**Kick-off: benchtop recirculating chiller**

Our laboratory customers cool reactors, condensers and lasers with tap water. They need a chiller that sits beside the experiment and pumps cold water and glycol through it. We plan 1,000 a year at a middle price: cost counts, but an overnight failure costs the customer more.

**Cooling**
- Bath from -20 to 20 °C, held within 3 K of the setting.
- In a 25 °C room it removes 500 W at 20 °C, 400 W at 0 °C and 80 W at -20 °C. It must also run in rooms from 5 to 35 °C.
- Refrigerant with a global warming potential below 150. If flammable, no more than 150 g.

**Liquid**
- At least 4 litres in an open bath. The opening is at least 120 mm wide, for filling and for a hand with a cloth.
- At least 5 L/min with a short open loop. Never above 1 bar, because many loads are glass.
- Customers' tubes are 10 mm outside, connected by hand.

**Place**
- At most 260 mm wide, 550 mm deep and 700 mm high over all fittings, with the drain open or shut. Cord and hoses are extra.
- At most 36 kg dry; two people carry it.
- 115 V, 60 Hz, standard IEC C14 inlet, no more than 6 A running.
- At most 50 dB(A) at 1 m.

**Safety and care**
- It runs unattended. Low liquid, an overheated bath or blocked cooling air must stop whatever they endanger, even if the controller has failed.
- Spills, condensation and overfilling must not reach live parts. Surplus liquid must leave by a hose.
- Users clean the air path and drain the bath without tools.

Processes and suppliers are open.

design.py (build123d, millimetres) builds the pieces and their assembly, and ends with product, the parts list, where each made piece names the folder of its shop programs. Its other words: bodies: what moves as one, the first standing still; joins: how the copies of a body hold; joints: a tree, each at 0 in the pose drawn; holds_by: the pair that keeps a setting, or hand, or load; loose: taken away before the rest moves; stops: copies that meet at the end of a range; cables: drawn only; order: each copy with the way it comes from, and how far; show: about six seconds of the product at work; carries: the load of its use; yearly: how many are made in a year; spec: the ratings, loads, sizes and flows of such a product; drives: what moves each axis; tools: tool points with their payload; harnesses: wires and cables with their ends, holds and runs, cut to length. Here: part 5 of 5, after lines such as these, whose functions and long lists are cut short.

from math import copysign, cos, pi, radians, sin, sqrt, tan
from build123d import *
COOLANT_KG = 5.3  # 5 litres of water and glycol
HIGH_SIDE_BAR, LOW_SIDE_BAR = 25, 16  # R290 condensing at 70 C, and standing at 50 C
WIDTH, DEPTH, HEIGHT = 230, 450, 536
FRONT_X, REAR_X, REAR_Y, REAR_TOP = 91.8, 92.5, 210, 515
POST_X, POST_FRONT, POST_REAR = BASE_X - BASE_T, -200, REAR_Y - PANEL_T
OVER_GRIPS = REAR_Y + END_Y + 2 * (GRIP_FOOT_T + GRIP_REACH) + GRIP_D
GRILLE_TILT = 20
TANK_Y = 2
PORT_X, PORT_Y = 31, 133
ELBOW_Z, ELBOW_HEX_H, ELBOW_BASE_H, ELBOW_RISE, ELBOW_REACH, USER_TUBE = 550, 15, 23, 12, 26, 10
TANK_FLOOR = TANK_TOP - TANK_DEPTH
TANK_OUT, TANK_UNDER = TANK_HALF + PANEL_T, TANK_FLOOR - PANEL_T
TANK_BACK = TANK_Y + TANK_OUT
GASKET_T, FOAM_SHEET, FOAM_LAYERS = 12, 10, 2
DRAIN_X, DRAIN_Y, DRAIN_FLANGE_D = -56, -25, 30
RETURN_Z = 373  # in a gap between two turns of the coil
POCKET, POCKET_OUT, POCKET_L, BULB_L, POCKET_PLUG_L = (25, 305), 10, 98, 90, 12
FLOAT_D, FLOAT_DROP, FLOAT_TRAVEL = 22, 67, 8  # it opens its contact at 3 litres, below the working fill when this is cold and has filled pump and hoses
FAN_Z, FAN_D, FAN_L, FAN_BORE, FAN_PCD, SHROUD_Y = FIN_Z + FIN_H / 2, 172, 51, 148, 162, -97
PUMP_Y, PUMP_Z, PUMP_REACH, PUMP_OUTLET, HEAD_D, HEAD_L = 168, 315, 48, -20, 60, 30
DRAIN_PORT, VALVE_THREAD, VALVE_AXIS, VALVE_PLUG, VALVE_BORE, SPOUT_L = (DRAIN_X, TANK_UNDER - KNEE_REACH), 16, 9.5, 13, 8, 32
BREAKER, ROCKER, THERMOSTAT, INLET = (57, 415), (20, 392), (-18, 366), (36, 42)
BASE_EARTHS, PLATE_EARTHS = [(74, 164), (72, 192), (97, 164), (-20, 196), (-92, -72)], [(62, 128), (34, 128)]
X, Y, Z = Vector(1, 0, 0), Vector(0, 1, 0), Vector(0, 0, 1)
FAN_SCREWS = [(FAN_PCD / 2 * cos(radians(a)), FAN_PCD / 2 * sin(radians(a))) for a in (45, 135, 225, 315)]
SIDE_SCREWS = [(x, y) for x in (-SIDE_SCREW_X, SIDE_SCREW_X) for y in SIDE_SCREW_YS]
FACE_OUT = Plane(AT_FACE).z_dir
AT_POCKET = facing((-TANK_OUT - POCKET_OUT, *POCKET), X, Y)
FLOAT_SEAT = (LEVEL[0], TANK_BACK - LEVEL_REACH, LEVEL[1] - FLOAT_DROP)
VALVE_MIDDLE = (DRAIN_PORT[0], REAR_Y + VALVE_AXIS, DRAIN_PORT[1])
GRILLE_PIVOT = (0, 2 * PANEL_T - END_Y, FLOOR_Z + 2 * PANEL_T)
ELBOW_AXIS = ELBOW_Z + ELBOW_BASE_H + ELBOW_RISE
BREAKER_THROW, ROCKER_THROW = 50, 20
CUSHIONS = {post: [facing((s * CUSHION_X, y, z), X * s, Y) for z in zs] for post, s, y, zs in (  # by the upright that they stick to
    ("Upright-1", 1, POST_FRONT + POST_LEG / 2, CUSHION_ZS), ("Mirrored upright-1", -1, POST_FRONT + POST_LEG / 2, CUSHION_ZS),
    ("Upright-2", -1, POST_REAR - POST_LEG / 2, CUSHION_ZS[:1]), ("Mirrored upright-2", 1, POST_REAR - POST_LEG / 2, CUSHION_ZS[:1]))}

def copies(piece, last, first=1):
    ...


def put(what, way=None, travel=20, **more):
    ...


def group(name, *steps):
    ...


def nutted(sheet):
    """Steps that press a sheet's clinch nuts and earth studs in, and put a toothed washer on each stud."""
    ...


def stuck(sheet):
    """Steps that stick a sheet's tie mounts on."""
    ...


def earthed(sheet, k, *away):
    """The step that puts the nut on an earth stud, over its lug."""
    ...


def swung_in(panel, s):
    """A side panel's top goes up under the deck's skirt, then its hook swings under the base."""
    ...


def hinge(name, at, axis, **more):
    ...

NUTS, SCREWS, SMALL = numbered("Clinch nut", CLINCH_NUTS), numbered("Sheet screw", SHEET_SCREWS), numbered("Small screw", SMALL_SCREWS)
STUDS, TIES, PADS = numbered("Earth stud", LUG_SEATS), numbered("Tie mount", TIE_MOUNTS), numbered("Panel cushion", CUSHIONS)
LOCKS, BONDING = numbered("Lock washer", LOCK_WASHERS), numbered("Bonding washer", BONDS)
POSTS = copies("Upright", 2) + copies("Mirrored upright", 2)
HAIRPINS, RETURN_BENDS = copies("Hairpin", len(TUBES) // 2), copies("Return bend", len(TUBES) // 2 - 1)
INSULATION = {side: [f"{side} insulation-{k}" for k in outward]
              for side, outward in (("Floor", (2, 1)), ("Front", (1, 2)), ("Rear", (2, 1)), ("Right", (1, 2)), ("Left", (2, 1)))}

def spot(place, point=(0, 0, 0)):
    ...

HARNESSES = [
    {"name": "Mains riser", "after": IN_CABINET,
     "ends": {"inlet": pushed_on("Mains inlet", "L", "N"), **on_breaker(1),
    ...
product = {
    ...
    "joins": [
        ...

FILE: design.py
        ["Suction sleeve-1", "Suction line-1", "glue"], ["Inlet sleeve-1", "Evaporator-1", "glue"],
        *[[f"Elbow sleeve-{k}", f"Tank elbow-{k}", "glue"] for k in (1, 2)],
        *[[f"{name} sleeve-1", butt, "glue"] for name, butt in (("Feed", "Rear insulation-1"), ("Outlet", "Pump lagging-1"), ("Return", "Elbow sleeve-1"), ("Drain", "Elbow sleeve-2"))],
        *[[f"{name} lagging-1", f"{piece}-1", "glue"] for name, piece in (
            ("Pump", "Pump"), ("Accumulator", "Accumulator"), ("Accumulator", "Suction elbow"), ("Port", "Port clamp"), ("Probe", "Probe boss"), ("Level", "Level switch"))],
        ["Drip pan-1", "Shelf-1", "glue"], ["Cover gasket-1", "Rear panel-1", "glue"], ["Membrane-1", "Key spacer-1", "glue"], ["Key spacer-1", "Overlay-1", "glue"],
        ["Lid plug-1", "Lid plate-1", "glue"], ["Overlay-1", "Bezel-1", "glue"], ["Bezel seal-1", "Bezel-1", "glue"], ["Air seal-1", "Base-1", "glue"],
        ["Port tray-1", "Deck-1", "glue"],  # bedded in silicone sealant
        ["Display-1", "Display board-1", "solder"], ["Pump switch-1", "Rear panel-1", "snap"],
        *[[strip, piece, how] for strip in copies("Filter magnet", 2) for piece, how in (("Air filter-1", "glue"), ("Grille-1", "magnet"))],
        ["Probe-1", "Probe gland-1", "crimp"],  # the gland's ferrule is swaged onto the sheath
        ["Pocket plug-1", "Bulb pocket-1", "press"],
        # hoses are pushed over beaded tails, and clipped
        *[[f"{hose} hose-1", tail, "press"] for hose, tails in {
            "Feed": ("Tank stub-1", "Pump-1"), "Outlet": ("Pump-1", "Bulkhead-1"), "Return": ("Tank stub-2", "Bulkhead-2"),
            "Drain": ("Tank stub-3", "Drain valve-1"), "Overflow": ("Overflow pipe-1", "Overflow nipple-1"),
            "Drip": ("Port tray-1", "Overflow nipple-1")}.items() for tail in tails],
        *[[clip, f"{hose} hose-1", "clamp"] for k, hose in enumerate(("Feed", "Outlet", "Return", "Drain", "Overflow")) for clip in copies("Hose clip", 2 * k + 2, 2 * k + 1)],
        *[[clip, "Drip hose-1", "clamp"] for clip in copies("Drip clip", 2)],
    ],
    "joints": [
        hinge("fan", (0, SHROUD_Y + FAN_L / 2, FAN_Z), Y),
        hinge("pump", (PORT_X, PUMP_Y, PUMP_Z), X),
        {"name": "lid", "type": "slide", "on": "cabinet", "moves": "lid", "at": (0, TANK_Y, HEIGHT), "axis": (0, 0, 1), "range": [0, 120], "loose": True},
        # the grille has no pin: it rocks on its lower edge until its hooks catch under the base, and lifts out
        hinge("grille", GRILLE_PIVOT, X, range=[0, GRILLE_TILT], lifts_off=True, holds_by=["Magnet catch-1", "Grille-1"]),
        hinge("outlet elbow", (PORT_X, PORT_Y, ELBOW_Z + ELBOW_BASE_H), Z),
        hinge("return elbow", (-PORT_X, PORT_Y, ELBOW_Z + ELBOW_BASE_H), Z),
        hinge("breaker", (BREAKER[0], POST_REAR, BREAKER[1]), -X, range=[0, BREAKER_THROW], holds_by=["Breaker-1", "Breaker handle-1"]),
        hinge("pump switch", (ROCKER[0], REAR_Y + 0.5, ROCKER[1]), -X, range=[0, ROCKER_THROW], holds_by=["Pump switch-1", "Pump rocker-1"]),
        hinge("limit knob", (THERMOSTAT[0], REAR_Y, THERMOSTAT[1]), Y, range=[-135, 135], holds_by=["Thermostat-1", "Thermostat knob-1"]),
        hinge("drain", VALVE_MIDDLE, -Z, range=[0, 90], holds_by=["Drain valve-1", "Drain lever-1"]),
        {"name": "float", "type": "slide", "on": "cabinet", "moves": "float", "at": FLOAT_SEAT, "axis": (0, 0, 1), "range": [0, FLOAT_TRAVEL], "holds_by": "load"},
    ],
    "stops": [{"joint": "grille", "at": GRILLE_TILT, "between": ["Grille-1", "Base-1"]},
              *[{"joint": "float", "at": end, "between": ["Float-1", "Level switch-1"]} for end in (0, FLOAT_TRAVEL)]],
    "drives": [
        {"joint": "fan", "by": ["Fan frame-1", "Fan rotor-1"], "rated": 0.05, "peak": 0.08, "speed": 2800 * 6, "brake": False},
        {"joint": "pump", "by": ["Pump-1", "Impeller-1"], "rated": 0.045, "peak": 0.09, "speed": 4000 * 6, "brake": False},
    ],
    "tools": [{"on": "Tank floor-1", "at": (0, TANK_Y, TANK_FLOOR), "payload_kg": COOLANT_KG}],
    "carries": [{"on": ["Tank floor-1"], "newtons": round(9.81 * COOLANT_KG)}],
    # Supplies and loads
    #   115 V 60 Hz, 4.8 A: inlet, mains riser, breaker (both poles, under its sealed cover), mains loom, power board J1.
    #   Compressor 4.2 A (about 30 A as it starts) and fan 0.3 A: sealed relays K1 and K2 in series, J2, mains loom, starter; from there the capacitor lead, and back through the loom to the fan.
    #   24 V, 2.2 A: fuse F1, J3, supply input, supply, supply output, J4, fuse F2.
    #   Pump 1.25 A: J5, pump and probe loom, pump, transistor Q1.
    #   Safety loop, 24 V and 90 mA, too little to light propane: fuse F3, J7, float switch, pump switch, over-temperature thermostat, pressure switch,
    #   coils of K1 and K2 side by side, each with a diode across it. The controller cycles K1; the loop alone holds K2, which opens the circuit if K1 has welded.
    #   Low level, the pump switch or the thermostat stops pump and compressor without the controller's help; the pressure switch stops the compressor.
    #   The controller stays on, reads which is open, sounds the alarm, and after a trip waits for the run key.
    #   5 V, 0.15 A: converter U1, J6, display link, display board with its display, keys and Pt100 probe.
    #   Earth: inlet to a stud of its own in the base; from the base to compressor, fan frame, rear panel, deck and electrical plate, and from that to the supply.
    #   The fascia's lead goes to a stud in the riveted shelf. The grille and the lid have none: nothing live reaches them.
    #   Each lug lies on a toothed washer on masked, bare metal; toothed washers under their screws bond the side panels and the condenser with its shroud to the base.
    "harnesses": HARNESSES,
    "cables": [  # the thermostat's capillary, with a loop of slack for the bulb to go in and the rear panel to come off
        {"d": 1.2, "finish": "stainless steel", "through": [["cabinet", point, way] for point, way in (
            (spot(AT_POCKET, (0, 0, POCKET_PLUG_L)), (-1, 0, 0)), (spot(AT_POCKET, (0, 0, -FOAM_SHEET)), (-1, 0, 0)), ((-104, 36, 305), (0, 1, 0)),
            ((-105, 72, 340), (0, 0, 1)), ((-104, 36, 375), (0, -1, 0)), ((-102, 0, 336), (0, 0, -1)), ((-101, 40, 294), (0, 1, 0)), ((-101, 104, 294), (0, 1, 0)),
            ((-62, 122, 312), (1, 0.3, 0.8)), ((-44, 160, 344), (0.4, 1, 0)), ((THERMOSTAT[0], POST_REAR - 16, THERMOSTAT[1] - 17), (0, 0.5, 1)))]},
    ],
    "order": [
        *nutted("Base-1"), put([*copies("Mount stud", 4), "Stud-3"], -Z, 40),
        *[step for post in POSTS for step in (group(post.lower(), *nutted(post)), put("@" + post.lower(), Z, 40))],
        put(copies("Base rivet", 4), X), put(copies("Base rivet", 8, 5), -X),
        put(copies("Foot", 4), -Z), put(copies("Foot screw", 4), -Z, 25),

        put("Air seal-1", Z, 30),
        group("condenser", put("Fin pack-1"),
              group("right end", *nutted("Right end plate-1")), put("@right end", X, 30),
              group("left end", *nutted("Left end plate-1")), put("@left end", -X, 30),
              put(HAIRPINS, -X, 190), put(RETURN_BENDS, X), put("Liquid line-1", X), put("Liquid tee-1", Y), put("Drier link-1", Y),
              group("fan", *nutted("Shroud-1"), *stuck("Shroud-1"), put(["Fan frame-1", "Fan rotor-1"], Y), put("Fan guard-1", Y),
                    *[put(f"Fan spacer-{k}", X if x > 0 else -X, 30) for k, (x, _) in enumerate(FAN_SCREWS, 1)], put(LOCKS["fan"], Y), put(copies("Fan screw", 4), Y, 65)),
              put("@fan", Y, 60), put(SCREWS["shroud"], Y, 12), put("Pressure switch-1", Z), put("Drier-1", Y), put("Drier clip-1", Y, 85)),
        put("@condenser", Z, 530), put(BONDING["condenser"], -Z), put(SCREWS["condenser"], -Z), put("Stud washer-3", Z, 30), put("Stud nut-3", Z, 30),
        put(LOCKS["fan earth"], Y), put(SCREWS["fan earth"], Y), earthed("Base-1", 4, Z * 20, X * -50),
        group("compressor", put("Compressor-1"), put(copies("Compressor mount", 4), -Z), put(copies("Mount sleeve", 4), -Z, 30)),
        put("@compressor", Z, 530),
        *[put(copies(piece, k + 1, k), path=[(0, 0, lift), (s * 70, 0, 0)]) for piece, lift in (("Mount washer", 11), ("Mount nut", 9)) for k, s in ((1, -1), (3, 1))],
        put("Discharge line-1", X, 50), put("Charging tube-1", -X, 50), put("Suction line-1", path=[(0, 12, 0), (0, 0, 410)]),

        # the tank's own joints are welded and brazed on the bench, before it has any foam
        group("tank", put("Tank floor-1"), put(["Tank stub-1", "Tank elbow-1", "Probe boss-1", "Overflow pipe-1"], Y),
              put(["Tank elbow-2", *copies("Tank post", 4)], -Z), put(["Drain flange-1", "Tank stub-2"], Z), put("Tank stub-3", Y),
              group("coil", put("Evaporator-1"), put("Coil clip-1", -Z, 150)), put("@coil", -Y, 220),
              group("wall", put("Tank wall-1"), put("Bulb pocket-1", path=[(14, 0, 0), (0, 70, 0)])), put("@wall", -Y, 170), put("Tank rim-1", Z),
              put(["Capillary bush-1", "Suction elbow-1"], Y), put("Accumulator-1", -Z),
              *[put(sheet, in_place="opened") for sheet in INSULATION["Floor"]], *[put(sheet, -Y, 60) for sheet in INSULATION["Front"]]),
        group("shelf", *nutted("Shelf-1"), put(copies("Stud", 2), -Z), *stuck("Shelf-1"), put("Edge trim-1", Y, 50), put("Grommet-2", Z),
              put("@tank", Z, 80), put(copies("Tank screw", 4), -Z)),
        put("@shelf", Z, 320), put(copies("Shelf rivet", 4), X), put(copies("Shelf rivet", 8, 5), -X),
        group("capillary", put("Capillary-1"), put("Grommet-1", along="Capillary-1")),
        put("@capillary", path=[(0, 22, 0), (-18, 0, 0), (0, 130, 0)]),
        # the last joints are brazed; the circuit is tested, evacuated and given its 90 g of R290 through the charging tube, which is then pinched shut
        put(copies("Coil tie", 2), in_place="tied"), *[step for post in POSTS for step in stuck(post)],
        put("Capacitor-1", path=[(0, 0, 18), (29, 14, 0), (0, 70, 0)]), put("Capacitor nut-1", -Z), put("Starter-1", Y, 60), earthed("Base-1", 3, Y * 40),

        put("Gland seal-1", Y, 30), put("Probe gland-1", Y, 30), put("Probe-1", Y, 100),
        group("float switch", put(["Level switch-1", "Float-1"]), put("Level seal-1", Y, 30)),
        put("@float switch", path=[(0, -25, 0), (0, 0, 150)]), put("Level nut-1", Y, 30),
        put("Feed hose-1", Y, 30), put("Hose clip-1", along="Feed hose-1"), put("Level lagging-1", in_place="wound"),
        # the floor's and the rear wall's sheets are slit from their holes to the edge, and opened round the pipes
        *[put(sheet, in_place="opened") for sheet in INSULATION["Rear"]],
        *[put(sheet, path=[(s * out, 0, 0), (0, 0, 25), (s * 40, 0, 0)]) for side, s in (("Right", 1), ("Left", -1)) for sheet, out in zip(INSULATION[side], (13, 3))],
        *[put(f"{name} lagging-1", in_place="wound") for name in ("Probe", "Accumulator")],
        put("Suction sleeve-1", in_place="opened"), put("Inlet sleeve-1", Z, 30), *[put(f"Elbow sleeve-{k}", along=f"Tank elbow-{k}") for k in (1, 2)],
        put("Feed sleeve-1", Y, 70), put("Hose clip-2", along="Feed hose-1"),
        put("Drip pan-1", path=[(-6, 0, 0), (0, 120, 0)]), put(copies("Pump mount", 4), Z),
        put(["Pump-1", "Impeller-1"], Y, 100),
        *[put(f"Pump {piece}-{k}", path=[(0, 0, 13), *away]) for piece in ("washer", "screw")
          for k, away in enumerate(([(0, -6, 0), (-120, 0, 0)], [(0, 30, 0)]) * 2, 1)],
        # both clips go on with each hose; the far ones are pinched once the deck and the rear panel are in, and the outlet's and the return's sleeves go on after the deck
        *[step for k, (hose, way) in enumerate((("Outlet", Z), ("Return", Z), ("Drain", Y), ("Overflow", -Z)), 1) for step in (
            put(f"{hose} hose-1", way, 30), put(copies("Hose clip", 2 * k + 2, 2 * k + 1), along=f"{hose} hose-1"))],
        put("Pump lagging-1", in_place="wound"), put("Drain sleeve-1", along="Drain hose-1"),

        group("electrics", *nutted("Electrical plate-1"), put(copies("Standoff", 4), Y), *stuck("Electrical plate-1"), put(["Power board-1", "Supply-1"], -Y, 50),
              put(copies("Board screw", 4), -Y), put(SMALL["supply"], Y), earthed("Electrical plate-1", 1, Y * -50)),
        put("@electrics", path=[(0, 0, 12), (0, 3, 0), (0, 0, 280)]), put(LOCKS["stay"], Y, 40), put(copies("Stay screw", 2), Y, 40),
        *[put(f"{piece}-{k}", path=[(0, 0, 26), (s * 60, 0, 0)]) for piece in ("Stud washer", "Stud nut") for k, s in ((1, -1), (2, 1))],
        group("fascia", *nutted("Fascia-1"), put(copies("Magnet catch", 2), -Y),
              group("bezel", put("Bezel-1"), put("Bezel seal-1", -FACE_OUT, 30)), put("@bezel", FACE_OUT, 30), put(["Right bezel clamp-1", "Left bezel clamp-1"], -FACE_OUT, 30),
              put(copies("Bezel screw", 4), -FACE_OUT),
              group("display", put("Display board-1"), put("Display-1", FACE_OUT)), put("@display", -FACE_OUT, 30),
              put(copies("Display screw", 5), -FACE_OUT), put("Overlay-1", FACE_OUT), put("Key spacer-1", FACE_OUT), put("Membrane-1", FACE_OUT)),
        put("@fascia", -Y, 40), put("Front rail-1", -Y, 30), put(SCREWS["fascia"], -Y, 30),

        group("deck", put("Deck-1"),
              group("front bracket", *nutted("Deck front bracket-1")), put("@front bracket", -Z),
              group("rear bracket", *nutted("Deck rear bracket-1")), put("@rear bracket", -Z, 30),
              put("Port tray-1", Z, 30), put(copies("Port gasket", 2), Z), put(copies("Bulkhead", 2), Z, 50),
              put("Port clamp-1", -Z, 50), put(copies("Port nut", 2), -Z, 40), put("Tank gasket-1", -Z, 50), put("Port lagging-1", in_place="wound")),
        put("@deck", Z, 60), put(copies("Deck bolt", 2), path=[(0, 0, -6.5), (0, -30, 0)]),
        put("Return sleeve-1", Y, 100), put("Terminal cover-1", Y, 60), put("Cover screw-3", Y),
        group("rear", *nutted("Rear panel-1"), *stuck("Rear panel-1"), put(["Drain valve-1", "Drain lever-1"], Y, 40), put("Mains inlet-1", Y, 40), put("Overflow nipple-1", -Y, 30),
              put(["Overflow nut-1", *copies("Inlet screw", 2)], Y), put(["Drain nut-1", *copies("Inlet nut", 2)], -Y, 40), put("Cover gasket-1", -Y),
              put(["Breaker-1", "Breaker handle-1"], -Y, 30), put("Thermostat-1", -Y), put(SMALL["switchgear"], Y),
              put("Thermostat knob-1", Y), put(["Pump switch-1", "Pump rocker-1"], Y, 30)),
        put("@rear", Y, 60), put(SCREWS["rear"], Y),
        put("Thermostat bulb-1", -X, 125), put("Pocket plug-1", -X, 35),  # the bulb has come in with the rear panel, on its capillary
        put("Drip hose-1", in_place="threaded"), put(copies("Drip clip", 2), along="Drip hose-1"),
        *[earthed("Base-1", k, Z * 30, Y * (166 - BASE_EARTHS[k][1]), X * 50) for k in range(3)],
        earthed("Electrical plate-1", 0, X * 60), earthed("Shelf-1", 0, Z * 20, X * 50), earthed("Fascia-1", 0, Y * 35, X * 90),
        earthed("Rear panel-1", 0, Y * -55, X * 60), earthed("Deck rear bracket-1", 0, Y * -30, X * 100),
        put(copies("Cover grommet", 2), path=[(0, -32, 0), (70, 0, 0)]), put("Breaker cover-1", path=[(0, -43, 0), (80, 0, 0)]), put(copies("Cover screw", 2), Y),
        put(copies("Grip spacer", 4), -Y, 30),
        group("front grip", put("Grip bow-1"), put(copies("Grip foot", 2), Y)), put("@front grip", -Y, 60), put(copies("Front grip screw", 4), -Y, 40),
        group("rear grip", put("Grip bow-2"), put(copies("Grip foot", 4, 3), -Y)), put("@rear grip", Y, 60), put(copies("Rear grip screw", 4), Y),
        put("Outlet sleeve-1", X, 100),
        put(copies("Thread tape", 2), in_place="wound"), put(["Elbow base-1", "Elbow-1"], Z), put(["Elbow base-2", "Elbow-2"], Z),

        *[put(PADS[post], Plane(places[0]).z_dir) for post, places in CUSHIONS.items()],
        swung_in("Right panel-1", 1), swung_in("Left panel-1", -1), put(BONDING["side"], -Z), put(copies("Side bolt", len(SIDE_SCREWS)), -Z),
        group("grille", put("Grille-1"), put(copies("Filter magnet", 2), Y), put("Air filter-1", Y)),
        put("@grille", turn={"at": GRILLE_PIVOT, "axis": (1, 0, 0), "angle": GRILLE_TILT - 1}, path=[(0, -1, 6), (0, -60, 0)]),
        group("lid", put("Lid plate-1"), put("Lid cover-1", Z), put("Lid handle-1", Z), put(copies("Handle screw", 2), -Z), put("Lid plug-1", -Z)),
        put("@lid", Z, 70),
    ],
    "show": [
        {"move": {"lid": 110, "outlet elbow": -60, "return elbow": 60}, "seconds": 1},
        {"move": {"grille": GRILLE_TILT}, "seconds": 0.8},
        {"move": {"pump switch": ROCKER_THROW}, "seconds": 0.2},
        {"light": True, "seconds": 0.4},
        {"move": {"fan": 2160, "pump": 3240}, "seconds": 2.5, "steady": True},
        {"move": {"lid": 0, "grille": 0, "outlet elbow": 0, "return elbow": 0}, "seconds": 1.2},
    ],
    "spec": {
        "size": [WIDTH, OVER_GRIPS, None], "grams": 32500,
        "volts": 115, "watts": 550, "range_c": [-20, 20], "bar": 0.9,
        "mates": [[f"Elbow-{k}", "push-in 10", (x, PORT_Y + ELBOW_REACH, ELBOW_AXIS), (0, 1, 0)] for k, x in ((1, PORT_X), (2, -PORT_X))]
        + [[bulkhead, "G1/2"] for bulkhead in copies("Bulkhead", 2)],
        "wetted": ["Tank wall-1", "Tank floor-1", "Evaporator-1", "Coil clip-1", "Drain flange-1", "Drain valve-1", "Probe boss-1", *copies("Tank stub", 3),
                   "Bulb pocket-1", "Level switch-1", "Float-1", "Overflow pipe-1", *copies("Tank elbow", 2), *copies("Bulkhead", 2)],
        "meets": ["water", "propylene glycol"],
        "loads": [{"in": f"{pipe}-1", "bar": HIGH_SIDE_BAR} for pipe in ("Discharge line", "Hairpin", "Return bend", "Liquid line", "Drier link")]
        + [{"in": f"{pipe}-1", "bar": LOW_SIDE_BAR} for pipe in ("Evaporator", "Suction elbow", "Suction line")],
        "flows": [{"of": "water", "bar": 0.9, "in": (PORT_X, TANK_BACK, PUMP_Z), "out": (PORT_X, PORT_Y + ELBOW_REACH - 3, ELBOW_AXIS), "bore": 7},
                  {"of": "water", "bar": 0.9, "in": (-PORT_X, PORT_Y + ELBOW_REACH - 3, ELBOW_AXIS), "out": (-PORT_X, TANK_BACK, RETURN_Z), "bore": 7},
                  {"of": "water", "bar": 0.03, "in": (DRAIN_X, DRAIN_Y, TANK_UNDER - 5), "out": (*VALVE_MIDDLE[:2], DRAIN_PORT[1] - SPOUT_L + 3),
                   "open": {"drain": 90}, "shut": {"drain": 0}, "bore": 7}],
    },
}
